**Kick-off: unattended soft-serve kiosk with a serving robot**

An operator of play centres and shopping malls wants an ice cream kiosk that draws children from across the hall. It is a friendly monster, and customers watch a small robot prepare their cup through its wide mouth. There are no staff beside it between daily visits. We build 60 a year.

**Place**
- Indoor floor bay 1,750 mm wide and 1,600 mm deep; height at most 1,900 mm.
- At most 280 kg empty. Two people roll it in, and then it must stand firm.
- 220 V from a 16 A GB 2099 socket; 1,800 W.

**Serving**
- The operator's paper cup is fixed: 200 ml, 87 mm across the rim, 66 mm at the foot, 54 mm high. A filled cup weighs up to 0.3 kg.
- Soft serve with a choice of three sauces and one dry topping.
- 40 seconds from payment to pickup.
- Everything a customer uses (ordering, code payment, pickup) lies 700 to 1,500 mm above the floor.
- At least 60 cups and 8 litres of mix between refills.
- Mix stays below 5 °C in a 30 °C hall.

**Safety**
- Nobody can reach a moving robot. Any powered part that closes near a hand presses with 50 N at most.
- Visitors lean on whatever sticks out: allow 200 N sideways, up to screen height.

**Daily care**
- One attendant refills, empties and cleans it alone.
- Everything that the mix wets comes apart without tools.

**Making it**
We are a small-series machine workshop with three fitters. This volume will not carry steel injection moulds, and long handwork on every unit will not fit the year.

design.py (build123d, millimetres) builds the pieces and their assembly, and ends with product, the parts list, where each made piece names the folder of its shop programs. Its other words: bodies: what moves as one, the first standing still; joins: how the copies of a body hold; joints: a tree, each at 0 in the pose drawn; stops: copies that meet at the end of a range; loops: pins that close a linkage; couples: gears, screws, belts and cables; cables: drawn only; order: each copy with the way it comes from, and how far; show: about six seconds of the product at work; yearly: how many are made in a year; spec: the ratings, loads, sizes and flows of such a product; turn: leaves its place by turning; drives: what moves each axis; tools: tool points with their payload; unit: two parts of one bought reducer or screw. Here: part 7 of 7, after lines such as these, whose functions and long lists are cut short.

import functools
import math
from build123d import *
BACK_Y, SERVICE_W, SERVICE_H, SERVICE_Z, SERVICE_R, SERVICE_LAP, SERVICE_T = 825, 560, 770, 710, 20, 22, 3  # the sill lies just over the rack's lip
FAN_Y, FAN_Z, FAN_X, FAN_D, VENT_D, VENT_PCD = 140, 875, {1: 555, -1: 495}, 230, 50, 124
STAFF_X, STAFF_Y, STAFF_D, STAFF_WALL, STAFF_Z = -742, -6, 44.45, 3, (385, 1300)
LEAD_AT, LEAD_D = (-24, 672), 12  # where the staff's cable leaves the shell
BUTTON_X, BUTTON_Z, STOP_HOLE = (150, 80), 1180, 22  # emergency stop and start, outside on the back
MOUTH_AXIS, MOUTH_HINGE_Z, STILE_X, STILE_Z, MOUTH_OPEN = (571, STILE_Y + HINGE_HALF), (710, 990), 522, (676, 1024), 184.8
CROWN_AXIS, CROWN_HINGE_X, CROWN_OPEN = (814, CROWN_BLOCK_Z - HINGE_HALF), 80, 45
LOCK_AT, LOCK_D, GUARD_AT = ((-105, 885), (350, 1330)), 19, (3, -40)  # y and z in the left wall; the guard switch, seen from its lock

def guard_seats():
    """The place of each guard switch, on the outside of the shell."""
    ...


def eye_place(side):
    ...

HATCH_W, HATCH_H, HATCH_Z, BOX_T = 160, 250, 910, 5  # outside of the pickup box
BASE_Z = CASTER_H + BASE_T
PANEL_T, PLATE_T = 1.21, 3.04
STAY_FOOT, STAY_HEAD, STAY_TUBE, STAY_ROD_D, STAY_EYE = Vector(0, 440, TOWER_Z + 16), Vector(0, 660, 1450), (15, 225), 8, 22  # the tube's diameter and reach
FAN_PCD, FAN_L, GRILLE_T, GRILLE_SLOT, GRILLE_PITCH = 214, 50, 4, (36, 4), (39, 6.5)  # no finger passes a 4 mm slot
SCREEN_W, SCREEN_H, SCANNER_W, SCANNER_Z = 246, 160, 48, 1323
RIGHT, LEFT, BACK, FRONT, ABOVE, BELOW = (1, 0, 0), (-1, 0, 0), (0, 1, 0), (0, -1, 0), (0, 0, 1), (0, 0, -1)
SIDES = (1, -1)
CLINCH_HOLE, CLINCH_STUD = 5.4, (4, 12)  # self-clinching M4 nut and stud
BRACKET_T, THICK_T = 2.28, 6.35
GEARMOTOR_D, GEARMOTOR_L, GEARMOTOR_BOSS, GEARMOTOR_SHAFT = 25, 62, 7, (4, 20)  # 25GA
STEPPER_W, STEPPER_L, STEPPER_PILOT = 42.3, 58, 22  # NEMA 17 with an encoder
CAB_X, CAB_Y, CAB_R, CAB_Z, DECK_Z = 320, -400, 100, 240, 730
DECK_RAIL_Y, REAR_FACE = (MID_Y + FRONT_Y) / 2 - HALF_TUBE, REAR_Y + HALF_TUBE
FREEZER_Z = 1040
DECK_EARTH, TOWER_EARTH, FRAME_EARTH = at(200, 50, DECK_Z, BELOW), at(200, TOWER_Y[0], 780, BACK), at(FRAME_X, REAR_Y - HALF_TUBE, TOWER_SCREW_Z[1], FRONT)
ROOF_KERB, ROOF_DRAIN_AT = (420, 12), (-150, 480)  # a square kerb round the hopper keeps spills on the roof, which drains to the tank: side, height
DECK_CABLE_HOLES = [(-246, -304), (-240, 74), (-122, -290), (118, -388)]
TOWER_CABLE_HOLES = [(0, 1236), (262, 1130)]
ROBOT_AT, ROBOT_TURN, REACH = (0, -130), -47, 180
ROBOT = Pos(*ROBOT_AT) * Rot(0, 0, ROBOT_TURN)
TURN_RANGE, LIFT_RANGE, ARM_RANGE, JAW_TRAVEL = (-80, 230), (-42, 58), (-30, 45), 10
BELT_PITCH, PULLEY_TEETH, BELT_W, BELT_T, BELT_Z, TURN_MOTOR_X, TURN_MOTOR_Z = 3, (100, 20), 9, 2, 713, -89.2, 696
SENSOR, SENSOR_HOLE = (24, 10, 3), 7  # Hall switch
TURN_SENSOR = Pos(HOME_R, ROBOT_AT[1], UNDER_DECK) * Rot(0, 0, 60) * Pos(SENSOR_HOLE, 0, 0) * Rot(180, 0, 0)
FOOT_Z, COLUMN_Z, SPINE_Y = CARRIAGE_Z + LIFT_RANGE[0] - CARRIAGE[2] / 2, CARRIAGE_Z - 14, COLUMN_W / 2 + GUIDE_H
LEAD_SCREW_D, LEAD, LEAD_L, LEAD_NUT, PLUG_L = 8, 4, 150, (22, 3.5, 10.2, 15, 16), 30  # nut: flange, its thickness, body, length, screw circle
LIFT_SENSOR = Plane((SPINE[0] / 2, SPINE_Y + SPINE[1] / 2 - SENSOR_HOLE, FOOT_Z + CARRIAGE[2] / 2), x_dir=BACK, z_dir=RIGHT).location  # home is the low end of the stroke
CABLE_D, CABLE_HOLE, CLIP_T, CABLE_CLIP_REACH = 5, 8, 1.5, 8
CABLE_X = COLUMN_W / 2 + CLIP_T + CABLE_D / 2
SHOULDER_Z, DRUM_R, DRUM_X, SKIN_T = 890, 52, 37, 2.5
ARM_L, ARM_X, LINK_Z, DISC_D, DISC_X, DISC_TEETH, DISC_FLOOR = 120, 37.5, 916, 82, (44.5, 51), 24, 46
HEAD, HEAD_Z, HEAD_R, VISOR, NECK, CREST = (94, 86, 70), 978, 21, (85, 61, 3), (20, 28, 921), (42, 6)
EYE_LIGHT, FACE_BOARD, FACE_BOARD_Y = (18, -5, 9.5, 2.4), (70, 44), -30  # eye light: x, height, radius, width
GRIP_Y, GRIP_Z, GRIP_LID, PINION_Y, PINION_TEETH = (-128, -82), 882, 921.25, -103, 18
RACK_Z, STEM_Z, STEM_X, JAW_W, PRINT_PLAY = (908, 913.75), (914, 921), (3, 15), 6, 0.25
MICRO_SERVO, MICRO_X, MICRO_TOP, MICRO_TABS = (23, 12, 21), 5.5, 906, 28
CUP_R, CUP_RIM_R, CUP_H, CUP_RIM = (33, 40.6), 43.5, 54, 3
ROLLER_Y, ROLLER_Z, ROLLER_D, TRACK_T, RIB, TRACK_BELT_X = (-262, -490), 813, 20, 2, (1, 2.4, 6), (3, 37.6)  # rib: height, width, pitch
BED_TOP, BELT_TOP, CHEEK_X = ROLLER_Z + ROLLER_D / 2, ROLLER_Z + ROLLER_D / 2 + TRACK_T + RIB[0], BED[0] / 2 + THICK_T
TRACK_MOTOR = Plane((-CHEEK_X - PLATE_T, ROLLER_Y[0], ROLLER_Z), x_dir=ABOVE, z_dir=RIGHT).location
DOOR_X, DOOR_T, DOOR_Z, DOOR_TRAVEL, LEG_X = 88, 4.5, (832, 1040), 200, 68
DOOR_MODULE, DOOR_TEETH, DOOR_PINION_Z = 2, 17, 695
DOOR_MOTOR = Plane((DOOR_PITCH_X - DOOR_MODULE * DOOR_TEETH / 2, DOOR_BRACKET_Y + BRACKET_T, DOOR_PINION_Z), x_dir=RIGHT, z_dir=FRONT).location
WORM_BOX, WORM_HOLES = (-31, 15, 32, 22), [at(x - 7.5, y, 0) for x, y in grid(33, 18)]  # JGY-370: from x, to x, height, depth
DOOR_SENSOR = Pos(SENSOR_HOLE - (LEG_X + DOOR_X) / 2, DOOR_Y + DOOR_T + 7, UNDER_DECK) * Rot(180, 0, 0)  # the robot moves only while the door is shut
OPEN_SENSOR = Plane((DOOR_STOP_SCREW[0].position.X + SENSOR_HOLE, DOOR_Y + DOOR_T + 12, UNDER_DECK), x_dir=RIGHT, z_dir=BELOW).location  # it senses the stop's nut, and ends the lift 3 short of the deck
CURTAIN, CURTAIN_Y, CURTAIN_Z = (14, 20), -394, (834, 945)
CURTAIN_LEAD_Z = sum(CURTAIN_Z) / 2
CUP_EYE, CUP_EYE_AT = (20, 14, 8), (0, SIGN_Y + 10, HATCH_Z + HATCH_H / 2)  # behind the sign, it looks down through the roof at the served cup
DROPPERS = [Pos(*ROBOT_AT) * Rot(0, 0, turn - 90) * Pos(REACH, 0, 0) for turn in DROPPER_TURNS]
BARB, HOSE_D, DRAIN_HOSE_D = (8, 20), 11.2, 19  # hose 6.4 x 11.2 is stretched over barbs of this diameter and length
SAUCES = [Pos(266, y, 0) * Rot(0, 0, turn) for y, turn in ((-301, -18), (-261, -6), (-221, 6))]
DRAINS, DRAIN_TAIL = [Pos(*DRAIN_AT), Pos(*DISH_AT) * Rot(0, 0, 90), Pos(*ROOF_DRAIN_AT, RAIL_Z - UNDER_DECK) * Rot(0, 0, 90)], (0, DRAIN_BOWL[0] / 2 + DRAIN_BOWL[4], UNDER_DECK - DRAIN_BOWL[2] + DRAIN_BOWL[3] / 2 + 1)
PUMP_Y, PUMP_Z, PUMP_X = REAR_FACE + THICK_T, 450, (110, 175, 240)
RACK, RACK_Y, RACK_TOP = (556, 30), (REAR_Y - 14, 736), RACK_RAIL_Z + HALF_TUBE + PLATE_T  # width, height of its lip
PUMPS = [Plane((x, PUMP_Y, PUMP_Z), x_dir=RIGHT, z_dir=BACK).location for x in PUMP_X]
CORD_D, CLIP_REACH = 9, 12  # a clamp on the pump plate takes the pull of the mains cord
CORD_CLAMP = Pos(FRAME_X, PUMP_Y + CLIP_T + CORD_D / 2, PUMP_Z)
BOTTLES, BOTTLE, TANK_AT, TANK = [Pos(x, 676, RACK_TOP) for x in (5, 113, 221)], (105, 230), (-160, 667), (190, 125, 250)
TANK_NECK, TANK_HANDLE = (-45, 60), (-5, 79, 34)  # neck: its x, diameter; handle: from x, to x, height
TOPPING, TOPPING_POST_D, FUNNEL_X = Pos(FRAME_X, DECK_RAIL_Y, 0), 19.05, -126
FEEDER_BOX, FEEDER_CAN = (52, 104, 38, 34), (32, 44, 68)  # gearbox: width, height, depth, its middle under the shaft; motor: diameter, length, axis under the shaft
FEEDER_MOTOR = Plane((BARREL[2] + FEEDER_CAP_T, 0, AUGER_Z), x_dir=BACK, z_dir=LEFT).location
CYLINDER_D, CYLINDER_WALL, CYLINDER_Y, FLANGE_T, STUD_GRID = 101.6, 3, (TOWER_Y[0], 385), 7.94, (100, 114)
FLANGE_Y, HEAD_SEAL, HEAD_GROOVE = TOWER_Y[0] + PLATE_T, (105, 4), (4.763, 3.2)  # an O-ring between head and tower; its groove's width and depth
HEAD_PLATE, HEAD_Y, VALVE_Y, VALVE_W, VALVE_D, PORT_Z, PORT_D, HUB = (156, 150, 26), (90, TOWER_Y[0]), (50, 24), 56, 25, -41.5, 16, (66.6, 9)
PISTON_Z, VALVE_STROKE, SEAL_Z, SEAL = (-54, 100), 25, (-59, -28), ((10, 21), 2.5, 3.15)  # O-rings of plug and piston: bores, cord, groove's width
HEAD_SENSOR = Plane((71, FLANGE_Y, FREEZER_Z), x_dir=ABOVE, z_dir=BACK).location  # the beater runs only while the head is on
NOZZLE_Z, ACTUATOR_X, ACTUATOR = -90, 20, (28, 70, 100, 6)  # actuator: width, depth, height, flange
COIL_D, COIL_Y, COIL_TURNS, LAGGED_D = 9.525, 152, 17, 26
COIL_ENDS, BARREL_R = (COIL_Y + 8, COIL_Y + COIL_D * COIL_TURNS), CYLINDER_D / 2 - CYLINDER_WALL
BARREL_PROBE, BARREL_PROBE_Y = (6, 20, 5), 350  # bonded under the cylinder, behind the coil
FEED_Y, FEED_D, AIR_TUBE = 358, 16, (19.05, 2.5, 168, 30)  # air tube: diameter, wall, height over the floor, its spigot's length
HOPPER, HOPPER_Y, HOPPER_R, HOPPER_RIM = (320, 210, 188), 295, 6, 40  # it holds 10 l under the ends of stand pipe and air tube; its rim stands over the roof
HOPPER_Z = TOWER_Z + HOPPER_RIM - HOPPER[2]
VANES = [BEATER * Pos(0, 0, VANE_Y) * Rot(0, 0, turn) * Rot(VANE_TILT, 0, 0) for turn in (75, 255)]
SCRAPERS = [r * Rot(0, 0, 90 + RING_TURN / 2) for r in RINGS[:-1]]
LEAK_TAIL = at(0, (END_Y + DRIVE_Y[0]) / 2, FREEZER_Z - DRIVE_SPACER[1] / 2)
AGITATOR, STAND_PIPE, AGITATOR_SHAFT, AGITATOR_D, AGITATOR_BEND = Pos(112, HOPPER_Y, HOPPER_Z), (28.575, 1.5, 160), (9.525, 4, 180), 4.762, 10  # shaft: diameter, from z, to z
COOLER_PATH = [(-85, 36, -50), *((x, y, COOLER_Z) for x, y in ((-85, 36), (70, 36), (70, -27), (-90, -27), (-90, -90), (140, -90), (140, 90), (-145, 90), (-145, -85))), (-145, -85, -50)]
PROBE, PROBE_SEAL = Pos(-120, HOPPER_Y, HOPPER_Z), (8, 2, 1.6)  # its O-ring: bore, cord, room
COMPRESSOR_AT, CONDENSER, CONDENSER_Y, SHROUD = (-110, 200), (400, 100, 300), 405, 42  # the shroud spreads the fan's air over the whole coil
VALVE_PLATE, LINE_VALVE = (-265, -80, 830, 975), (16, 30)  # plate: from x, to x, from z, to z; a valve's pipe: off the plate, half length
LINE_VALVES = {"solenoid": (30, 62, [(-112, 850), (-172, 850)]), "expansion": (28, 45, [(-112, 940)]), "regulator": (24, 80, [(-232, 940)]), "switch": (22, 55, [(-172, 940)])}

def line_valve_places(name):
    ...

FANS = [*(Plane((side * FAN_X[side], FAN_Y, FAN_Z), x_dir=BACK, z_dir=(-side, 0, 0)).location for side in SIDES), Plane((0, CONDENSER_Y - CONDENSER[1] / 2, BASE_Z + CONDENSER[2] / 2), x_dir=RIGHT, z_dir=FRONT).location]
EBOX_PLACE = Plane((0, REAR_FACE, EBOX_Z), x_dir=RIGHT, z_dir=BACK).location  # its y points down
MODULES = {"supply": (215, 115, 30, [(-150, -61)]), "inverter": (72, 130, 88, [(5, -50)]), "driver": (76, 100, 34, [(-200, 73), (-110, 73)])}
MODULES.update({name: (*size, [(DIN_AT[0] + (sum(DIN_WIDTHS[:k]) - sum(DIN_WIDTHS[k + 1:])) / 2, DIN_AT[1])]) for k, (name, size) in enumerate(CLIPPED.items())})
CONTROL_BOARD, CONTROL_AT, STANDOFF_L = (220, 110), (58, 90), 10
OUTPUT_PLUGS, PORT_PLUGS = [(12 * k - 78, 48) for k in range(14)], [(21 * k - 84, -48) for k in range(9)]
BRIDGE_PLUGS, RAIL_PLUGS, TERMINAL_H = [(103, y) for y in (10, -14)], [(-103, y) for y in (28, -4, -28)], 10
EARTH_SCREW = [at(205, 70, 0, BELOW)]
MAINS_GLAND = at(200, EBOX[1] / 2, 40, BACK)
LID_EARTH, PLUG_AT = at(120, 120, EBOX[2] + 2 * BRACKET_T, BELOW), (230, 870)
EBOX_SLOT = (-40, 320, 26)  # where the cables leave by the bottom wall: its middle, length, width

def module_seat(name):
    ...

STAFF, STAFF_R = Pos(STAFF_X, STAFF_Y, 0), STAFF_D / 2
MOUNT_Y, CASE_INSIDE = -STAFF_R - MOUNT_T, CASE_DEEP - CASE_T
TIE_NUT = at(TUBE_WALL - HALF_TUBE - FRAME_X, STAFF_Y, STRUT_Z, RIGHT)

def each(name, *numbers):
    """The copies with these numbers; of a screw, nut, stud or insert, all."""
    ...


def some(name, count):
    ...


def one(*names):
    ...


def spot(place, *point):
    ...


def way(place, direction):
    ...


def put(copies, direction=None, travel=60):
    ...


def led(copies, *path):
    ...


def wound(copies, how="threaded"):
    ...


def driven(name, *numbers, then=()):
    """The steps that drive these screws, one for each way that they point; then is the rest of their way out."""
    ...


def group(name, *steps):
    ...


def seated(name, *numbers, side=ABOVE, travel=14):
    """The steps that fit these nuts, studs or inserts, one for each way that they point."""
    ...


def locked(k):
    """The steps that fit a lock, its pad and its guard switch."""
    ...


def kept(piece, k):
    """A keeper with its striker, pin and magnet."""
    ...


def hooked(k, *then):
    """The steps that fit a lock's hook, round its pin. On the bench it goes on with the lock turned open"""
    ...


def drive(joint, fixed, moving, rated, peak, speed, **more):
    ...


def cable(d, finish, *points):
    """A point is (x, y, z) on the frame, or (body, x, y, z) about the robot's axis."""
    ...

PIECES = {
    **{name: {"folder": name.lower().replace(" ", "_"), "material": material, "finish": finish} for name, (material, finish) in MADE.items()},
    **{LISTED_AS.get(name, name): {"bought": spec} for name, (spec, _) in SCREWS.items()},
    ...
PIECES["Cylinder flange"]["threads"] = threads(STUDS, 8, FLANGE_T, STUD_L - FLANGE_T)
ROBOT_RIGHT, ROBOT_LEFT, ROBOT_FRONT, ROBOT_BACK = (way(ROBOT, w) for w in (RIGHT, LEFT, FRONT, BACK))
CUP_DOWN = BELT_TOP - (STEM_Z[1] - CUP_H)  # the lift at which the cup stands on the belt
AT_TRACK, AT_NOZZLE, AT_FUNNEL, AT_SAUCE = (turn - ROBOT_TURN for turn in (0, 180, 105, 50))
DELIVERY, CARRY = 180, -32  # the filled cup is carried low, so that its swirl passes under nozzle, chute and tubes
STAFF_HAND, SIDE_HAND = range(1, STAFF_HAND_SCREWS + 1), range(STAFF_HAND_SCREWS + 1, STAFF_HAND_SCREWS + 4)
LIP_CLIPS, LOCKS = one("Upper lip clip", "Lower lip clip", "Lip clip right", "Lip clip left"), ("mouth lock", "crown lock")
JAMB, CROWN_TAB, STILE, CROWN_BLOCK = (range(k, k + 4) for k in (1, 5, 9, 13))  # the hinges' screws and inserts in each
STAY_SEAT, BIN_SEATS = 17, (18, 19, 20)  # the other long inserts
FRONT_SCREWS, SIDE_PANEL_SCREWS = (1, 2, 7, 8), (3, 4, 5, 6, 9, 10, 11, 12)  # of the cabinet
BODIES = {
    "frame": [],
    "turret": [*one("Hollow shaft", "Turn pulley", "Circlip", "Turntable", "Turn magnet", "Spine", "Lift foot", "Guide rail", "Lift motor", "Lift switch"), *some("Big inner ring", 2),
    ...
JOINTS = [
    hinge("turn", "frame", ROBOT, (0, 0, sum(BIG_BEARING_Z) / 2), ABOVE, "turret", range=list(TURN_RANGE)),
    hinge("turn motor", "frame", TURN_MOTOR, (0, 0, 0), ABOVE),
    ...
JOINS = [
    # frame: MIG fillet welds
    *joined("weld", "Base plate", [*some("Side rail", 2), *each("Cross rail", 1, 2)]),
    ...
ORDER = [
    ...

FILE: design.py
    group("beater", put(some("Beater rod", 2)), put(some("Beater ring", 4), FRONT, 260), put("Beater disc", BACK), put("Beater shaft", BACK), *(put([f"Beater vane-{k}"], way(place, RIGHT)) for k, place in enumerate(VANES, 1)),
          *seated("Dowel pin", *range(1, 7)), *seated("Scraper spring"), *(put([f"Scraper-{k}"], way(place, RIGHT)) for k, place in enumerate(SCRAPERS, 1)), put("Shaft seal", BACK, 160), put("Drive key", RIGHT)),
    group("hopper", put("Mix hopper"), put(some("Hopper end", 2), ABOVE, 200), put("Stand pipe", ABOVE, 200), put("Feed socket", BELOW), put("Roof", ABOVE), *(put([kerb], ABOVE) for kerb in some("Roof kerb", 4)), put("Stay lug", ABOVE),
          put(["Drain bowl-3"], BELOW), *seated("Drain clip", 3, travel=20), put("Hopper cooler", BELOW), put(some("Foam well", 2), BELOW), put("Hopper casing", BELOW, 200), wound("Hopper jacket", "poured")),
    put("@hopper", ABOVE, 300), *seated("Wide washer", 5, 6, 7, 8), *driven("Roof screw"), put("@beater", FRONT, 900),
    group("agitator drive", put(one("Agitator motor", "Agitator motor shaft")), put("Agitator shaft", ABOVE), *driven("Agitator shaft screw")), led("@agitator drive", (0, 0, -230), (400, 0, 0)), *driven("Agitator screw"),
    put("Pipe bush", ABOVE), led("Agitator", (-14, 0, 0), (0, 0, 200)), *driven("Stirrer screw"), put("Probe seal", ABOVE, 200), put("Level probe", ABOVE, 220), put("Probe nut", BELOW),
    put("Air tube", ABOVE, 240), put("Hopper lid", ABOVE),
    group("column", put("Column"), group("plug", put("Column plug"), put(each("Insert", 1, 2), BELOW)), put("@plug", BELOW), put("Lead nut", BELOW), *driven("Nut screw"),
          put("Cable clip", ROBOT_RIGHT), *driven("Cable clip screw")),
    group("lift drive", put("Lift foot"), put(one("Lift motor", "Lead screw"), BELOW, 180), *driven("Lift motor screw")),
    group("lift", put("Spine"), put(one("Guide rail", "Carriage"), ROBOT_FRONT), *driven("Rail screw"), put(one("Lift switch", "Lift magnet"), ROBOT_RIGHT), *driven("Lift switch screw"), put("@column", ROBOT_FRONT), *driven("Carriage screw"),
          put("@lift drive", BELOW, 180), *driven("Foot screw"), put("Hollow shaft", ABOVE, 180), *driven("Spine screw"), put("Turn pulley", ABOVE, 180), *driven("Pulley screw"), put("Turn magnet", ABOVE, 180)),
    group("pedestal", put("Pedestal"), put(["Big outer ring-1", "Big inner ring-1"], BELOW), put(["Big outer ring-2", "Big inner ring-2"], ABOVE), *seated("Dowel pin", 7)),
    group("turn drive", put("Motor hat"), put(one("Turn motor", "Turn motor shaft"), BELOW), *driven("Turn motor screw"), put("Motor pulley", ABOVE), *driven("Motor pulley screw")),
    group("head", put("Head"), put("Face board", ROBOT_FRONT), *driven("Face screw"), group("visor", put("Visor"), put(some("Eye light", 2), ROBOT_FRONT)), put("@visor", ROBOT_FRONT)),
    group("left torso", put("Left torso"), put(["Insert-3"], ROBOT_LEFT), put(one("Shoulder outer ring", "Shoulder inner ring"), ROBOT_LEFT), put("Stub axle", ROBOT_RIGHT)),
    group("right torso", put("Right torso"), put(one("Arm servo", "Arm servo horn"), ROBOT_LEFT)),
    group("gripper", put("Gripper body"), put(["Insert-4"], ROBOT_LEFT), put(one("Jaw servo", "Jaw servo shaft"), ABOVE), *driven("Jaw servo screw"), put("Jaw pinion", ABOVE), *driven("Pinion screw"),
          put("Right jaw", ABOVE), put("Left jaw", ABOVE), put("Gripper lid", ABOVE), *driven("Gripper lid screw"), put("Wrist pin", ROBOT_RIGHT, 90)),
    group("track drive", put("Track motor plate"), put(one("Track motor", "Track motor shaft"), LEFT), *driven("Track motor screw")),
    group("left cheek", put("Left cheek"), put(one("Drive outer ring", "Drive inner ring"), LEFT)), group("roller", put("Drive roller"), put(one("Roller outer ring", "Roller inner ring"), RIGHT)),
    group("idler", put("Idle axle"), put("Idle roller", RIGHT, 90), *(put([f"Roller outer ring-{k}", f"Roller inner ring-{k}"], side) for k, side in ((2, RIGHT), (3, LEFT)))),
    group("track", put("@left cheek"), put("@roller", RIGHT), put("@idler", RIGHT), put("@track drive", LEFT), *driven("Plate screw", 3, 4), *driven("Roller screw"),
          put("Track bed", RIGHT), *driven("Front bed screw", 2), put(["Track belt-2"], RIGHT, 90), put("Centre strip", ABOVE), put(["Track belt-1"], RIGHT),
          put("Right cheek", RIGHT), *driven("Front bed screw", 1), *driven("Tension screw"), put("Track lip", ABOVE), *driven("Track lip screw"), put(some("Guide strip", 4), ABOVE), *driven("Strip screw")),
    group("pickup box", put("Door frame"), put(some("Door guide", 2), BACK), put(some("Box side", 2), FRONT), put(some("Light curtain", 2), FRONT, 200), *driven("Curtain screw"), put(some("Box floor", 2), FRONT, 200), put(one("Sign", "Cup eye"), ABOVE),
          put(some("Box angle", 2), FRONT, 200), *driven("Angle screw")),
    *(group(f"dropper {k}", put([f"Dropper plate-{k}"]), put([f"Stack collar-{k}"], ABOVE), put([f"Dropper-{k}", f"Dropper cam-{k}"], BELOW), *driven("Dropper screw", 3 * k - 2, 3 * k - 1, 3 * k), put([f"Dropper post-{k}"], BELOW),
            *driven("Post top screw", 2 * k - 1, 2 * k), put([f"Stack tube-{k}"], ABOVE)) for k in (1, 2)),
    group("funnel", put("Funnel holder"), put("Funnel", ABOVE), put("Chute", BELOW)),
    group("feeder drive", put("Feeder cap"), put(one("Feeder motor", "Feeder motor shaft"), RIGHT), *driven("Feeder motor screw"), put("Auger", LEFT), put(["Insert-5"], BACK, 10), *driven("Auger screw")),
    group("topping", put("Lower post"), put(["Sleeve end-1"], BELOW), put("Post sleeve", ABOVE, 280), put(["Sleeve end-2"], ABOVE), *driven("Topping stud"), put("@funnel", ABOVE), put("Upper post", ABOVE), put("Cradle", ABOVE), *driven("Cradle screw"),
          group("bin", put("Topping bin"), *seated("Long insert", *BIN_SEATS)), put("@bin", ABOVE, 100), *driven("Bin screw"), put("@feeder drive", RIGHT, 240), *driven("Feeder cap screw"), put("Bin lid", ABOVE)),
    group("deck", put("Deck"), put(some("Kerb", 2), ABOVE), put(some("Drain bowl", 2), BELOW), *seated("Drain clip", 1, 2, travel=20), *seated("Deck stud", side=BELOW), *seated("Earth stud", 1, side=BELOW), *seated("Earth stud nut", 1),
          put(some("Grommet", len(DECK_CABLE_HOLES)), ABOVE), put("@pedestal", ABOVE), *driven("Pedestal screw"), put("Turn switch", BELOW), *driven("Turn switch screw"),
          put("@lift", BELOW, 160), put("Circlip", ABOVE, 120), put("Turntable", ABOVE, 120), put("@turn drive", BELOW), *seated("Hat nut"), wound("Turn belt"),
          put("Track stand", ABOVE), *driven("Stand screw"), *seated("Stand nut"), put("@track", ABOVE, 100), *driven("Rear bed screw"),
          put("@left torso", ROBOT_LEFT), put("@head", ROBOT_RIGHT), put("@right torso", ROBOT_RIGHT), put(some("Torso nut", 3), ROBOT_LEFT), *driven("Torso screw"), put("Backpack", ROBOT_BACK), *driven("Backpack screw"),
          put("Level link", ROBOT_LEFT), put("Link pin", ROBOT_LEFT), put(["Arm-2"], ROBOT_LEFT), put(["Shoulder disc-2"], ROBOT_LEFT), *driven("Disc screw", 3), put("@gripper", ROBOT_FRONT), put(["Link pin-2"], ROBOT_LEFT),
          put(["Arm-1"], ROBOT_RIGHT), put(["Shoulder disc-1"], ROBOT_RIGHT), *driven("Disc screw", 1, 2), *driven("Wrist screw"), put("Cup", ABOVE),
          put("Door bracket", BELOW), *seated("Door bracket nut", travel=8), put(one("Door motor", "Door motor shaft"), BACK, 30), *driven("Door motor screw"), put("Pinion hub", FRONT, 40), *driven("Hub set screw"),
          put("@pickup box", FRONT, 200), *driven("Angle foot screw"), *seated("Angle nut"),
          group("door", put("Door"), put("Door magnet", BACK)), put("@door", ABOVE, 600), *driven("Door stop screw"), *seated("Door stop nut"), put("Door pinion", FRONT, 40), *driven("Hub screw"),
          put(one("Door switch", "Door open switch"), BELOW), *driven("Door switch screw"),
          put(["@dropper 1"], ABOVE, 300), put(["@dropper 2"], ABOVE, 300), *driven("Post foot screw"), put(some("Cup stack", 2), ABOVE, 330),
          group("tray", put("Catch tray"), put(some("Tray end", 2), ABOVE), put("Tray spigot", BELOW)), put("@tray", ABOVE, 400), put("Drip dish", ABOVE),
          put(some("Tube fitting", 3), ABOVE), *seated("Hose clip", 1, 2, 3, travel=20), put(some("Sauce tube", 3), ABOVE, 350), put("@topping", ABOVE, 350), *driven("Topping foot screw")),
    led("@deck", (0, 0, 6), (0, -10, 0), (0, 0, 320), (0, -900, 0)), *driven("Deck screw"), wound("Deck sealant", "poured"),
    *driven("Head stud"), put(one("Valve actuator", "Valve rod"), ABOVE, 200), *driven("Actuator screw"),
    group("piston", put("Piston"), wound(one("Plug seal", "Piston seal"), "opened")),
    group("nozzle", put("Nozzle"), wound(["Piston seal-2"], "opened")),
    group("freezer head", put("Freezer head"), put(one("Head seal", "Head magnet"), BACK), *driven("Magnet screw"), put("@piston", ABOVE, 160)),
    led("@freezer head", (0, -70, 0), (0, 0, 5), (0, -25, 0), (0, 0, 37), (0, -15, 15), (0, 0, 350)), led(some("Hand nut", 4), (0, -65, 0), (0, 0, 450)),
    put("Piston pin", RIGHT, 40), put("@nozzle", BELOW), put("Nozzle pin", LEFT, 70),
    put("Cabinet side right", RIGHT), put("Cabinet side left", LEFT), *driven("Cabinet screw", *SIDE_PANEL_SCREWS),
    group("strut socket", put("Strut flange"), put("Strut socket", LEFT)), put("@strut socket", LEFT), *seated("Block washer", 9, 10, 11, 12), *driven("Strut screw"),
    group("cabinet", put("Cabinet"), put(some("Cabinet tab", 2), BACK)),
    put("@cabinet", FRONT, 600), *driven("Cabinet screw", *FRONT_SCREWS), *driven("Plate screw", 1, 2), put("Conduit", LEFT), led(["Gland nut-2"], (80, 0, 0), (0, 0, -154), (0, 900, 0)), put(["Tower side-1"], RIGHT, 200), put(["Tower side-2"], LEFT, 200), *driven("Side panel screw"),
    group("front", put("Front shell"), group("jamb", put("Hinge block"), *seated("Long insert", *JAMB)), put("@jamb", LEFT, 100), put(each("Fixed leaf", 1, 2), FRONT), *driven("Hinge screw", *JAMB), *locked(1),
          put(one("Front block right", "Top block right", "Fan duct right", "Seam tab right"), LEFT, 100), put(one("Front block left", "Top block left", "Fan duct left", "Seam tab left"), RIGHT, 100), put("Front crown tab", BACK),
          put(["Fan-1", "Fan rotor-1"], LEFT), put(["Fan-2", "Fan rotor-2"], RIGHT), *driven("Side fan screw", 1, 2, 3, 4, then=[(-50, 0, 0), (0, 300, 0)]), *driven("Side fan screw", 5, 6, 7, 8, then=[(50, 0, 0), (0, 300, 0)]),
          group("side hand", put("Side hand"), *seated("Hand insert", *SIDE_HAND)), put("@side hand", RIGHT), *driven("Hand screw", *SIDE_HAND)),
    put("@front", FRONT, 900), put(each("Block washer", 1, 2, 5, 6), ABOVE, 10), *driven("Block screw", 1, 2), *driven("Top block screw", 1, 2),
    group("staff", put("Staff"), put("Screen mount", FRONT), *seated("Case rivet nut"), *seated("Tie rivet nut", travel=18), put(one("Touchscreen", "Scanner", "Lamp"), FRONT), put("Emblem", FRONT), *driven("Screen screw"), *driven("Scanner screw"), *driven("Lamp screw"),
          put(some("Saddle", 2), BACK), put("Screen case rear", BACK), *driven("Case screw"), group("case front", put("Screen case front"), put(some("Case post", 3), BACK)), put("@case front", FRONT, 110), *driven("Case post screw"),
          put("Staff collar", BELOW, 720), group("staff hand", put("Staff hand"), *seated("Hand insert", *STAFF_HAND)), put("@staff hand", BELOW, 450), put("Staff knob", BELOW),
          *driven("Tie rod"), group("strut", put("Strut"), put("Strut nose", LEFT), *seated("Dowel pin", 8, 9)), put("@strut", RIGHT, 500)),
    put("@staff", LEFT, 480), *driven("Hand screw", *STAFF_HAND, then=[(60, -6, 0), (0, 0, -120), (0, 700, 0)]), led("Tie nut", (50, 0, 0), (0, 0, -190), (0, 900, 0)),
    group("bezel", put("Box collar"), put("Bezel", FRONT), *driven("Bezel screw"), *seated("Bezel nut"), put("Hatch sleeve", BACK), put("Hatch seal", BACK)),
    group("stile", put("Lip clip right"), *seated("Long insert", *STILE), put(each("Moving leaf", 1, 2), BACK), *driven("Hinge screw", *STILE)), kept("Lip clip left", 1),
    group("mouth", put("Lip"), put("Window", BACK, 500), put(one("Upper lip clip", "Lower lip clip"), BACK, 500), put("@stile", BACK, 100), put(["@keeper 1"], BACK, 100), put("@bezel", FRONT)),
    put("@mouth", FRONT, 300), put(["Hinge pin-1"], BELOW), put(["Hinge pin-2"], ABOVE), *hooked(1, (110, 0, 0), (0, 900, 0)),
    group("rear", put("Rear shell"), put(one("Rear block right", "Rear top block right"), LEFT), put(one("Rear block left", "Rear top block left"), RIGHT), *seated("Service insert"),
          group("crown tab", put("Rear crown tab"), *seated("Crown insert", 3, 4), *seated("Long insert", *CROWN_TAB)), put("@crown tab", FRONT), *driven("Crown screw", 3, 4),
          put(each("Fixed leaf", 3, 4), ABOVE), *driven("Hinge screw", *CROWN_TAB), *locked(2), put(one("Stop button", "Start button"), BACK), *seated("Button nut", travel=40)),
    put("@rear", BACK, 500), put(each("Block washer", 3, 4, 7, 8), ABOVE, 10), *driven("Block screw", 3, 4), *driven("Top block screw", 3, 4),
    group("crown", put("Crown"), *(put([f"Eye rim-{k}"], way(eye_place(side), ABOVE)) for k, side in ((1, -1), (2, 1))), *driven("Eye screw"), *(put([f"Eye-{k}"], way(eye_place(side), ABOVE)) for k, side in ((1, -1), (2, 1))),
          group("crown block", put("Crown block"), *seated("Crown insert", 1, 2), *seated("Long insert", *CROWN_BLOCK), *seated("Long insert", STAY_SEAT), put(each("Moving leaf", 3, 4), BELOW), *driven("Hinge screw", *CROWN_BLOCK),
                put(one("Stay tube", "Stay rod"), LEFT), *seated("Pivot screw", 3)),
          put("@crown block", BELOW, 200), *driven("Crown screw", 1, 2), kept("Crown keeper", 2), put(["@keeper 2"], BELOW, 100)),
    put("@crown", ABOVE, 300), put(["Hinge pin-3"], RIGHT), put(["Hinge pin-4"], LEFT), led(["Pivot screw-4"], (-30, 0, 0), (0, 0, 10), (0, 200, 0), (0, 0, -250), (0, 400, 0)),
    *hooked(2, (60, 0, 0), (0, 60, 0), (0, 0, 55), (220, 0, 0), (0, 300, 0), (0, 0, -290), (0, 300, 0)),
    led([*some("Sauce bottle", 3), "Waste tank-1"], (0, 0, 48), (0, 300, 0)), put("Service panel", BACK), *driven("Service screw"), put("Mains plug", BACK),
]


def in_box(x, y, z):
    return tuple(spot(EBOX_PLACE, x, y, z))


def terminal(name, across=0, copy=0):
    """A screw terminal on the step of a module."""
    _, length, h, spots = MODULES[name]
    return spots[copy][0] + across, spots[copy][1] + length / 2 - 6, module_seat(name) + h - 14


def plug(x, y):
    return CONTROL_AT[0] + x, CONTROL_AT[1] + y, STANDOFF_L + 1.6


def rail(k):
    return *plug(*RAIL_PLUGS[k])[:2], STANDOFF_L + 1.6 + TERMINAL_H


def output(k):
    return plug(*OUTPUT_PLUGS[k])


def port(k):
    return plug(*PORT_PLUGS[k])


def stub(name, end, copy=0, beyond=0):
    """The upper (1) or lower (-1) pipe end of a refrigerant valve."""
    return tuple(spot(line_valve_places(name)[copy], 0, end * (LINE_VALVE[1] + beyond), LINE_VALVE[0]))


def coil_plug(name, copy=0, beyond=0):
    return tuple(spot(line_valve_places(name)[copy], 0, 0, LINE_VALVES[name][1] + beyond))


def jumper(d, finish, start, *points):
    """Inside the electrical box; it rises from the terminal at each end."""
    end = points[-1]
    return cable(d, finish, *(in_box(*p) for p in (start, (start[0], start[1] + 6, start[2] + 14), *points[:-1], (end[0], end[1] + 6, end[2] + 14), end)))


def loom(d, start, lane, *points, finish="black rubber"):
    """From a terminal out through its lane of the slot, and on under the box's lower rail."""
    x = EBOX_SLOT[0] + 9 * lane
    inside = (start, (start[0], start[1] + 6, max(start[2] + 16, 46)) if start[2] < 100 else (start[0], start[1] + 20, start[2] + 7), (x, 155, 46), (x, 185, 40))
    return cable(d, finish, *(in_box(*p) for p in inside), (x, REAR_FACE + 24, 595), *points)


# Supply rails
#   220 V 16 A from the mains cord, through breaker and contactor: inverter (8 A in, 3.5 A to the beater), compressor behind its own contactor (4.5 A), three fans (0.15 A each), 24 V supply.
#   The stop button lies in series with the contactor's coil, and so cuts every drive. The contactor holds itself: after a stop or a power cut only the start button's key brings it back.
#   The earth core goes to the box's earth screw, and on from there to the frame, deck, tower, box lid and staff; compressor, fans and beater are earthed in their cables.
#   24 V 14.6 A from the supply: two stepper drivers (turn and lift, 2.5 A each, with their encoders), and three rails of the control board, each behind its fuse:
#     plain, 5 A: track, door, pumps, solenoid valves, compressor contactor, sensors, screen, lights
#     safe, 4 A, through the safety relay: arm servo, droppers, feeder, agitator. The switches of hatch, mouth and crown lie in series on both of the relay's channels;
#       its other contacts hold the safe-torque-off inputs of the stepper drivers.
#     held, 3 A, through the buffer module: draw valve and 5 V converter. When the mains go, the controller shuts the valve (1.5 A for 1.7 s).
#   5 V 1 A from the board's converter: controller, jaw servo, cup sensors.
#   While beater and compressor run, the controller holds the 24 V side to 150 W.
# Control board
#   low-side outputs, 4 A, each behind a 1.1 A resettable fuse: track, two droppers, feeder, compressor contactor (in series with the pressure switch), inverter run, three pumps, agitator, lamp, face lights, two solenoid valves
#   bridges: draw valve, 2 A; door, 0.27 A, which limits it to 30 N. Serial: arm servo and touchscreen. Step, direction and enable to each stepper driver.
#   inputs: both drivers' alarms, both home switches, light curtain, cup eye, cup sensor and cam switch of each dropper, mix level, inverter trip, hatch shut, hatch open, guards shut
#   analog: cylinder and hopper temperature, the beater's load from the inverter (it tells when the ice cream is stiff), the plain rail. The freezer head's switch enables the inverter.
CORD, SIGNAL, HOSE, EARTH, PLUS, LAGGING = "black rubber", "grey plastic", "clear", "#b4c828 plastic", "red plastic", "black foam"
EARTH_POINT = tuple(spot(EBOX_PLACE * EARTH_SCREW[0], 0, 0, 5))
GLAND_X, GLAND_Y = MAINS_GLAND.position.X, REAR_FACE + MAINS_GLAND.position.Z
CURTAIN_HOLE, TRACK_HOLE = DECK_CABLE_HOLES[3], DECK_CABLE_HOLES[2]
MOTOR_END = FOOT_Z - THICK_T - STEPPER_L
TANK_TOP, TANK_MOUTH, COIL_FOOT = RACK_TOP + TANK[2], TANK_AT[0] + TANK_NECK[0], FREEZER_Z - CYLINDER_D / 2 - COIL_D
COOLER_IN, COOLER_OUT = (tuple(spot(Pos(0, HOPPER_Y, HOPPER_Z), *COOLER_PATH[k])) for k in (0, -1))
LIQUID_TEE, SUCTION_TEE = stub("solenoid", -1, beyond=60), (-90, 190, 520)
CORD_WAY = [(*PLUG_AT, 19), (228, 770, 10), (224, 665, 26), (222, 620, 125), (258, 606, 215), (298, 600, 275), (302, 596, 375), *(tuple(spot(CORD_CLAMP, 0, 0, z)) for z in (-30, -10, 10, 30)),
            (288, 608, 520), (255, 630, 548), (GLAND_X + 8, GLAND_Y + 2, 570), (GLAND_X, GLAND_Y, 600), in_box(GLAND_X, 165, 40)]
CABLES = [
    cable(CORD_D, CORD, *CORD_WAY, in_box(150, 80, 55), in_box(92, 8, 74), in_box(*terminal("breaker"))),
    cable(2.5, EARTH, *CORD_WAY, in_box(206, 110, 30), in_box(*EARTH_SCREW[0].position + (0, 0, 16))),
    cable(2.5, EARTH, in_box(*EARTH_SCREW[0].position + (0, 0, 16)), in_box(180, 105, 50), in_box(130, 118, 70), tuple(spot(EBOX_PLACE * LID_EARTH, 0, 0, CLINCH_STUD[1]))),
    *(cable(2.5, EARTH, EARTH_POINT, (205, 545, 745), *points) for points in (
        [(260, 510, 770), tuple(spot(FRAME_EARTH, 0, 0, 14)), tuple(spot(FRAME_EARTH, 0, 0, 3))], [(204, 300, 765), tuple(spot(TOWER_EARTH, 0, 0, 30)), tuple(spot(TOWER_EARTH, 0, 0, CLINCH_STUD[1]))],
        [(205, 250, 670), (202, 80, 670), tuple(spot(DECK_EARTH, 0, 0, 30)), tuple(spot(DECK_EARTH, 0, 0, CLINCH_STUD[1]))], [(60, 250, 670), (-200, 50, 675), tuple(spot(TIE_NUT, 0, 0, 60)), tuple(spot(TIE_NUT, 0, 0, 10))])),
    jumper(5, CORD, terminal("breaker", 10), (105, 6, 88), terminal("contactor", -14)),
    jumper(5, CORD, terminal("contactor", -6), (105, 22, 92), (60, 32, 94), terminal("inverter", 24)),
    jumper(5, CORD, terminal("contactor"), (100, 34, 82), (20, 40, 62), (-60, 26, 44), terminal("supply", 80)),
    jumper(5, CORD, terminal("contactor", 6), (146, 8, 90), terminal("relay", -10)),
    *(loom(3, terminal("contactor", 14), 15 + k, (180, 690, 605), (290 + 8 * k, 715, 640), (294 + 8 * k, 715, 780), (294 + 8 * k, 715, 1040), *((x + aside, BACK_Y - deep, BUTTON_Z - aside / 2) for deep, aside in ((105, 70), (80, 12), (55, 0), (40, 0))))
      for k, x in enumerate(BUTTON_X)),
    jumper(4, PLUS, terminal("supply", 50), (-72, 60, 48), rail(0)),
    jumper(4, PLUS, rail(0), (10, 90, 60), (170, 24, 76), terminal("buffer", 8)), jumper(4, PLUS, terminal("buffer", -8), (160, 18, 68), (0, 70, 54), rail(1)),
    jumper(4, PLUS, rail(0), (0, 104, 66), (190, 50, 104), terminal("safety", -6)), jumper(4, PLUS, terminal("safety", -3), (195, 40, 110), (100, 66, 74), (-20, 68, 48), rail(2)),
    *(jumper(3, SIGNAL, terminal("safety"), (200, 56, 106), (60, 112, 76), (-100, 138, 62), terminal("driver", 10, k)) for k in (0, 1)),
    jumper(3, SIGNAL, terminal("safety", 2), (215, 36, 108), (170, 60, 54), port(8)), jumper(3, SIGNAL, terminal("inverter", -18), (70, 50, 72), port(8)),
    jumper(3, SIGNAL, output(4), (90, 90, 66), (155, 14, 80), terminal("relay", -3)),
    *(jumper(4, PLUS, terminal("supply", -10 + 20 * k), (-170 + 40 * k, 40, 48), (-180 + 60 * k, 115, 48), terminal("driver", 20 - 40 * k, k)) for k in (0, 1)),
    *(jumper(3, SIGNAL, port(1 + k), (-40, 56 + 8 * k, 56), (-200 + 90 * k, 110, 54), terminal("driver", 0, k)) for k in (0, 1)),
    jumper(3, SIGNAL, output(5), (5, 60, 70), terminal("inverter", -24)),
    # branches that join the cables to the staff, the robot and the droppers at their plugs
    *(jumper(2, SIGNAL, start, (CONTROL_AT[0] + x, CONTROL_AT[1], 52), end) for start, x, end in ((output(10), -5, port(0)), (output(11), 30, port(3)), (port(6), 5, output(1)), (port(6), 12, output(2)))),
    loom(3, terminal("inverter", -12), 13, (80, 520, 600), (120, 220, 800), (92, 144, 950), (HEAD_SENSOR.position.X + 4, FLANGE_Y + 4, 1010), tuple(spot(HEAD_SENSOR, -SENSOR[0] / 2, 0, 1.5))),
    # robot
    loom(6, terminal("driver", -20, 0), -12, (-150, 500, 580), (-160, 0, 600), (-140, -120, 650), (TURN_MOTOR_X - STEPPER_W / 2, ROBOT_AT[1], 655)),
    loom(6, terminal("driver", 20, 1), -9, (-115, 500, 570), (-70, 60, 470), (-15, -95, 400), ("turret", 0, 0, 440), ("turret", 0, 0, MOTOR_END)),
    loom(3, port(4), -4, (-70, 500, 575), (-40, 60, 480), (0, -80, 420), ("turret", 26, 26, 460), ("turret", 32, 34, 540), ("turret", *spot(LIFT_SENSOR, 2, -SENSOR[1] / 2, SENSOR[2]))),
    loom(3, port(4), 2, (-15, 500, 585), (80, 40, 640), (72, -85, 705), tuple(spot(TURN_SENSOR, SENSOR[0] / 2 + 12, 0, 4)), tuple(spot(TURN_SENSOR, SENSOR[0] / 2, 0, 2))),
    loom(CABLE_D, port(3), -3, (-60, 500, 565), (-25, 60, 465), (10, -70, 385), ("turret", 44, 0, 410), ("torso", 38, 0, 500), ("torso", 34, 0, 570), *(("torso", CABLE_X, 0, z) for z in range(600, 851, 25)),
         *(("torso", *p) for p in ((21, 1, 860), (23, 10, 868), (20, 24, 868), (8, 33, 869), (-3, 33, 873), (-3, 32, 880)))),
    cable(2.5, CORD, *(("torso", *p) for p in ((-3, 32, 880), (-10, 35, 898), (-5, 16, 910), (0, 8, 921), (0, 8, 934), (0, 7, 948), (0, -14, 954), (0, FACE_BOARD_Y, HEAD_Z - FACE_BOARD[1] / 2)))),
    cable(2.5, CORD, *(("torso", *p) for p in ((-3, 32, 880), (-5, 16, 873), (-2, -20, 872.5), (0, -48, 872), (0, -60, 868))), *(("gripper", MICRO_X, y, z) for y, z in ((-74, 884), (-84, SHOULDER_Z), (PINION_Y + MICRO_SERVO[1] / 2, SHOULDER_Z)))),
    # stations
    *(loom(4, output(1 + k), -11 + k, (-150 + 9 * k, 500, 590), (x + 20, y + 80, 620), (x, y, 700), (x, y, 760), (x, y, 920), tuple(spot(place, 102, -28, 966)), tuple(spot(place, 90, -20, 976)))
      for k, ((x, y), place) in enumerate(zip(DECK_CABLE_HOLES, DROPPERS))),
    loom(4, output(0), -7, (-110, 500, 585), (-180, -150, 610), (*TRACK_HOLE, 700), (*TRACK_HOLE, 750), (-124, -270, 806), tuple(spot(TRACK_MOTOR, 0, 0, -GEARMOTOR_L))),
    loom(4, plug(*BRIDGE_PLUGS[0]), -6, (-100, 500, 595), (-190, -150, 625), (-130, -330, 670), (-50, -350, 692), tuple(spot(DOOR_MOTOR, WORM_BOX[0] - 46, 0, -13))),
    loom(3, terminal("safety", 4), -1, (-45, 500, 595), (-175, -150, 635), (-125, -320, 690), (-104, -358, 720), tuple(spot(DOOR_SENSOR, -SENSOR[0] / 2, 0, 1.5))),
    loom(3, port(5), 2.5, (-10, 500, 590), (84, -80, 625), (125, -300, 670), tuple(spot(OPEN_SENSOR, SENSOR[0] / 2 + 16, 0, 8)), tuple(spot(OPEN_SENSOR, SENSOR[0] / 2, 0, 1.5))),
    *(loom(3, port(5), 3 + k, (0, 500, 590), (90, -80, 620), (112, -340, 650), (CURTAIN_HOLE[0] + 3 * k - 1.5, CURTAIN_HOLE[1], 705), (CURTAIN_HOLE[0] + 3 * k - 1.5, CURTAIN_HOLE[1], 745), *detour,
           (side * 95, -400, 860), (side * 90, CURTAIN_Y, CURTAIN_LEAD_Z), (side * (HATCH_W / 2 - BOX_T), CURTAIN_Y, CURTAIN_LEAD_Z))
      for k, (side, detour) in enumerate(((-1, [(95, -412, 770), (0, -414, 772), (-90, -412, 776)]), (1, [])))),
    cable(2, CORD, (CUP_EYE[0] / 2, CUP_EYE_AT[1], CUP_EYE_AT[2] + 4), (60, -440, 1040), (84, -400, 1038), (86, -394, 1010), (88, CURTAIN_Y, CURTAIN_LEAD_Z + 14), (HATCH_W / 2 + 2, CURTAIN_Y, CURTAIN_LEAD_Z + 1), (HATCH_W / 2 - BOX_T, CURTAIN_Y, CURTAIN_LEAD_Z + 1)),
    *(loom(3, output(6 + k), 5 + k, (30 + 9 * k, 530, 560), (x - 20, 495, 490), (x, 515, PUMP_Z + 4), (x, PUMP_Y - 42, PUMP_Z)) for k, x in enumerate(PUMP_X)),
    loom(4, output(3), 8, (50, 520, 590), (240, 260, 800), (262, 180, 1090), (TOWER_CABLE_HOLES[1][0], 145, TOWER_CABLE_HOLES[1][1]), (TOWER_CABLE_HOLES[1][0], 110, TOWER_CABLE_HOLES[1][1]), (300, 20, 1110), (322, -60, 1098),
         tuple(spot(TOPPING * FEEDER_MOTOR, 0, FEEDER_CAN[2], FEEDER_CAN[1]))),
    # freezer and fans
    loom(8, terminal("inverter"), 10, (70, 520, 585), (220, 400, 800), (228, 405, 1130), (212, 462, 1172), (180, 486, 1165)),
    loom(4, plug(*BRIDGE_PLUGS[1]), 9, (55, 520, 600), (110, 200, 800), (100, 156, 1120), (26, 158, 1220), *((0, y, TOWER_CABLE_HOLES[0][1]) for y in (142, 130)), (0, VALVE_Y[0] - 16 + ACTUATOR[1], TOWER_CABLE_HOLES[0][1])),
    loom(3, output(9), 1, (-25, 520, 600), (100, 320, 800), (112, HOPPER_Y, 1020), tuple(spot(AGITATOR, 0, 0, -GEARMOTOR_L))),
    loom(3, port(7), -2, (-60, 520, 600), (-115, 320, 800), (-120, HOPPER_Y, 1070), tuple(spot(PROBE, 0, 0, -14))),
    loom(3, port(7), 14, (80, 520, 605), (30, 380, 800), (0, BARREL_PROBE_Y, 930), (0, BARREL_PROBE_Y, 960), (0, BARREL_PROBE_Y, FREEZER_Z - CYLINDER_D / 2 - BARREL_PROBE[2])),
    loom(7, terminal("relay", 10), 11, (65, 520, 560), (60, 320, 450), (35, 230, 260), (COMPRESSOR_AT[0] + 115, COMPRESSOR_AT[1], 210)),
    loom(3, terminal("relay", 3), 0, (-45, 520, 600), (-140, 440, 800), coil_plug("switch", beyond=30), coil_plug("switch")),
    *(loom(3, output(12 + k), -13 - k, (-150 - 12 * k, 520, 605), (-130 - 45 * k, 450, 760), coil_plug("solenoid", k, 25), coil_plug("solenoid", k)) for k in (0, 1)),
    cable(4, CORD, (COMPRESSOR_AT[0] + 115, COMPRESSOR_AT[1], 195), (30, 230, 205), (12, 280, 245), tuple(spot(FANS[2], 0, 0, FAN_L + 2))),
    *(loom(4, terminal("contactor", 10), lane, (side * 250, 625, 575), (side * 338, 610, 620), (side * 336, 480, 750), (side * 350, 260, 772), (side * 430, 170, 752), (side * (FAN_X[side] - 34), FAN_Y, 758),
           (side * (FAN_X[side] - 25), FAN_Y, FAN_Z - FAN_D / 2 + 15)) for side, lane in zip(SIDES, (12, -8))),

    # guards
    *(loom(4, terminal("safety", 6), -15 - k, (-260, 612, 578), (-342, 608, 620), (-344, 480, 750), *points, *(tuple(spot(guard, GUARD_AT[0] - back, GUARD_AT[1], -30)) for back in (40, 7)))
      for k, (guard, points) in enumerate(zip(guard_seats(), ([(-352, 200, 745), (-400, 10, 790)], [(-400, 420, 1150)])))),
    # staff
    loom(6, port(0), -5, (-90, 520, 580), (-220, 60, 640), (-280, *LEAD_AT), *((x, *LEAD_AT) for x in range(-320, -621, -60)), (-695, STAFF_Y, LEAD_AT[1]), (STAFF_X + 16, STAFF_Y, LEAD_AT[1]), (STAFF_X - 2, STAFF_Y, 690),
         *((STAFF_X - 4, STAFF_Y - 4, z) for z in (740, 900, 1200, 1295)), (STAFF_X + 20, STAFF_Y, 1318), (STAFF_X + 55, STAFF_Y - 6, 1290), (STAFF_X + 62, STAFF_Y + MOUNT_Y, 1260)),
    *(cable(3, CORD, *(tuple(spot(STAFF, *p)) for p in points)) for points in (
        [(-62, MOUNT_Y, 1260), (-56, -14, 1295), (-36, -28, 1318), (-SCANNER_W / 2, -34, SCANNER_Z)], [(-70, MOUNT_Y, 1260), (-60, -8, 1300), (-30, -10, 1350), (-36, -14, 1410), (-36, MOUNT_Y, 1430)])),
    # sauce hoses, and the hoses from tray, dish, roof and shaft seal to the tank
    *(cable(HOSE_D, HOSE, *(tuple(spot(bottle, 0, 0, z)) for z in (10, 150, 240, 275)), ((bottle.position.X + x) / 2, 640, 592), *(tuple(spot(pump, -9, y, 14)) for y in (-90, -40, -20)))
      for bottle, pump, x in zip(BOTTLES, PUMPS, PUMP_X)),
    *(cable(HOSE_D, HOSE, *(tuple(spot(pump, 9, y, 14)) for y in (-20, -40, -65)), (x + 9, 555, 552), (x + 9, 470, 556), (222 + 14 * k, 200, 570), tuple(spot(sauce, -22, 80, 600)), tuple(spot(sauce, 0, 14, 635)),
            *(tuple(spot(sauce, 0, 0, DECK_Z - drop)) for drop in (55, 32, 12))) for k, (pump, x, sauce) in enumerate(zip(PUMPS, PUMP_X, SAUCES))),
    *(cable(d, HOSE, *points, (TANK_MOUTH + lane, 540, 604), (TANK_MOUTH + lane / 2, 630 + y, 600), *((TANK_MOUTH + x, TANK_AT[1] + y, TANK_TOP + z) for z in (28, 0, -20))) for d, lane, x, y, points in (
        (DRAIN_HOSE_D, 10, 10, -10, [*(tuple(spot(DRAINS[0] * Pos(DRAIN_TAIL), 0, y, 0)) for y in (-18, 5, 50)), (130, 130, 655), (-130, 390, 615)]),
        (DRAIN_HOSE_D, -20, -10, -10, [*(tuple(spot(DRAINS[1] * Pos(DRAIN_TAIL), 0, y, 0)) for y in (-18, 5, 50)), (-200, 150, 660), (-224, 390, 618)]),
        (DRAIN_HOSE_D, -55, -10, 10, [*(tuple(spot(DRAINS[2] * Pos(DRAIN_TAIL), 0, y, 0)) for y in (-18, 5, 25)), *((-290, ROOF_DRAIN_AT[1] - 15, z) for z in (1190, 1100, 760)), (-275, 470, 650)]),
        (HOSE_D, 170, 10, 10, [*(tuple(spot(LEAK_TAIL, 0, 0, -z)) for z in (7, 30, 80)), (-15, 445, 680)]))),
    # refrigerant: discharge, liquid line with its branches, and the hopper's capillary
    cable(6.35, "copper", (-170, COMPRESSOR_AT[1] + 72, 220), (-180, 305, 250), (-175, 320, 360), (-170, CONDENSER_Y - CONDENSER[1] / 2, 380)),
    cable(6.35, "copper", (170, CONDENSER_Y - CONDENSER[1] / 2, 130), (175, 320, 170), (160, 320, 440), (0, 470, 690), LIQUID_TEE, stub("solenoid", -1)),
    cable(6.35, "copper", LIQUID_TEE, (-150, 520, 770), stub("solenoid", -1, 1, 22), stub("solenoid", -1, 1)), cable(6.35, "copper", stub("solenoid", 1), stub("expansion", -1)),
    cable(2.4, "copper", LIQUID_TEE, (-142, 500, 800), (-142, 500, 880), stub("switch", -1, beyond=10), stub("switch", -1)),
    cable(2, "copper", stub("solenoid", 1, 1), stub("solenoid", 1, 1, 10), (-200, 495, 900), (-190, 420, 930), (*COOLER_IN[:2], 1030), COOLER_IN),
    # the cold lines are lagged: to the cylinder's coil, and from both coils to the compressor
    cable(LAGGED_D - 8, LAGGING, stub("expansion", 1), (-112, 505, 1000), (-100, 440, 985), (-60, 360, 915), (0, COIL_ENDS[1], 935), (0, COIL_ENDS[1], COIL_FOOT)),
    cable(LAGGED_D - 2, LAGGING, *((0, COIL_ENDS[0], z) for z in (COIL_FOOT, 940, 860)), (-50, 175, 690), SUCTION_TEE, (*COMPRESSOR_AT, 390), (*COMPRESSOR_AT, BASE_Z + 202)),
    cable(LAGGED_D - 8, LAGGING, COOLER_OUT, (-150, 215, 1030), (-200, 330, 1000), (-230, 450, 1025), (-232, 505, 1010), stub("regulator", 1)),
    cable(LAGGED_D - 8, LAGGING, stub("regulator", -1), stub("regulator", -1, beyond=60), (-215, 420, 720), (-140, 260, 590), SUCTION_TEE, (*COMPRESSOR_AT, 390), (*COMPRESSOR_AT, BASE_Z + 202)),
]

product = {
    "name": "Soft-serve robot kiosk",
    "yearly": 60,
    "pieces": PIECES,
    "bodies": BODIES,
    "joins": JOINS,
    "joints": JOINTS,
    "loops": [{"between": ["link", "gripper"], "at": spot(ROBOT, -ARM_X - PLATE_T / 2, -ARM_L, LINK_Z), "axis": ROBOT_LEFT}, {"between": ["stay rod", "crown"], "at": list(STAY_HEAD), "axis": list(RIGHT)}],
    "couples": [
        {"follows": "turn motor", "drive": "turn", "between": one("Motor pulley", "Turn pulley"), "belt": "Turn belt-1"},
        {"follows": "lead screw", "drive": "lift", "ratio": 360 / LEAD, "between": one("Lead screw", "Lead nut"), "unit": True},
        {"follows": "jaw pinion", "drive": "jaws", "ratio": math.degrees(2 / PINION_TEETH), "between": one("Jaw pinion", "Right jaw")},
        {"follows": "left jaw", "drive": "jaw pinion", "ratio": math.radians(PINION_TEETH / 2), "between": one("Left jaw", "Jaw pinion")},
        {"follows": "idle roller", "drive": "track", "between": one("Idle roller", "Drive roller"), "belt": "Track belt-1"},
        {"follows": "door pinion", "drive": "door", "ratio": math.degrees(2 / DOOR_MODULE / DOOR_TEETH), "between": one("Door pinion", "Door")},
    ],
    "stops": [
        {"joint": "lift", "at": LIFT_RANGE[0], "between": one("Carriage", "Lift foot")}, {"joint": "lift", "at": LIFT_RANGE[1], "between": one("Carriage", "Hollow shaft")},
        *({"joint": "jaws", "at": end, "between": one("Right jaw", "Gripper body")} for end in (0, JAW_TRAVEL)),
        {"joint": "door", "at": 0, "between": one("Door", "Deck")}, {"joint": "door", "at": DOOR_TRAVEL, "between": one("Door stop screw", "Deck")},
        {"joint": "valve", "at": 0, "between": one("Piston", "Nozzle")}, {"joint": "valve", "at": VALVE_STROKE, "between": one("Valve rod", "Valve actuator")},
        {"joint": "mouth", "at": 0, "between": one("Lower lip clip", "Front shell")}, {"joint": "mouth", "at": MOUTH_OPEN, "between": one("Lip", "Front shell")},
        {"joint": "crown", "at": 0, "between": one("Crown", "Front shell")}, {"joint": "crown", "at": CROWN_OPEN, "between": one("Stay rod", "Stay tube")},
        *({"joint": name, "at": 0, "between": [f"Lock hook-{k}", f"Pivot screw-{k}"]} for k, name in enumerate(LOCKS, 1)),
    ],
    "drives": [
        drive("turn", *one("Turn motor", "Turn motor shaft"), 2, 2.5, 90), drive("lift", *one("Lift motor", "Lead screw"), 60, 150, 50), drive("arms", *one("Arm servo", "Arm servo horn"), 1.5, 4.5, 60),
        drive("jaws", *one("Jaw servo", "Jaw servo shaft"), 5, 12, 30), drive("track", *one("Track motor", "Track motor shaft"), 0.15, 0.5, 300), drive("door", *one("Door motor", "Door motor shaft"), 20, 30, 80),
        drive("front dropper", "Dropper-1", "Dropper cam-1", 1, 2, 180), drive("rear dropper", "Dropper-2", "Dropper cam-2", 1, 2, 180), drive("valve", *one("Valve actuator", "Valve rod"), 300, 450, 15),
        drive("feeder", *one("Feeder motor", "Feeder motor shaft"), 0.6, 1, 180), drive("beater", *one("Beater drive", "Drive output"), 25, 45, 1050), drive("agitator", *one("Agitator motor", "Agitator motor shaft"), 0.3, 0.8, 180),
        *(drive(name, f"Fan-{k}", f"Fan rotor-{k}", 0.08, 0.15, 15000) for k, name in enumerate(("right fan", "left fan", "condenser fan"), 1)),
    ],
    "tools": [{"on": "Gripper body-1", "at": spot(ROBOT, 0, -REACH, STEM_Z[1] - CUP_H / 2), "payload_kg": 0.3}],
    "cables": CABLES,
    "order": ORDER,
    "show": [
        {"move": {"front dropper": 360}, "light": True, "seconds": 0.5},
        {"move": {"turn": AT_NOZZLE}, "seconds": 1.3},
        {"move": {"arms": 9, "valve": VALVE_STROKE, "beater": 360}, "seconds": 0.5},
        {"move": {"arms": -8, "lift": -12, "beater": 900, "agitator": 180}, "seconds": 0.7},
        {"move": {"arms": 0, "lift": CARRY, "valve": 0}, "seconds": 0.4},
        {"move": {"turn": AT_FUNNEL}, "seconds": 0.5},
        {"move": {"feeder": 540}, "seconds": 0.4},
        {"move": {"turn": AT_SAUCE}, "seconds": 0.5},
        {"move": {"turn": AT_TRACK}, "seconds": 0.5},
        {"move": {"lift": CUP_DOWN}, "seconds": 0.3},
        {"move": {"jaws": JAW_TRAVEL}, "seconds": 0.2},
        {"move": {"door": DOOR_TRAVEL}, "seconds": 0.6},
        {"move": {"cup": DELIVERY, "track": math.degrees(DELIVERY / (BELT_TOP - ROLLER_Z))}, "seconds": 1, "steady": True},
    ],
    "spec": {"grams": 220000, "volts": 220, "watts": 1800,
             # mix is metered from the hopper by the air tube's side hole, and air comes down that tube
             "flows": [{"of": "milk mix", "bar": 0.2, "in": start, "out": [0, VALVE_Y[0], FREEZER_Z + NOZZLE_Z + 3], "open": {"valve": VALVE_STROKE}, "shut": {"valve": 0}, "bore": clear}
                       for start, clear in (([0, FEED_Y, HOPPER_Z - 10], 10), ([0, FEED_Y - AIR_TUBE[0] / 2, HOPPER_Z + PANEL_T + 2], 4))]},
}
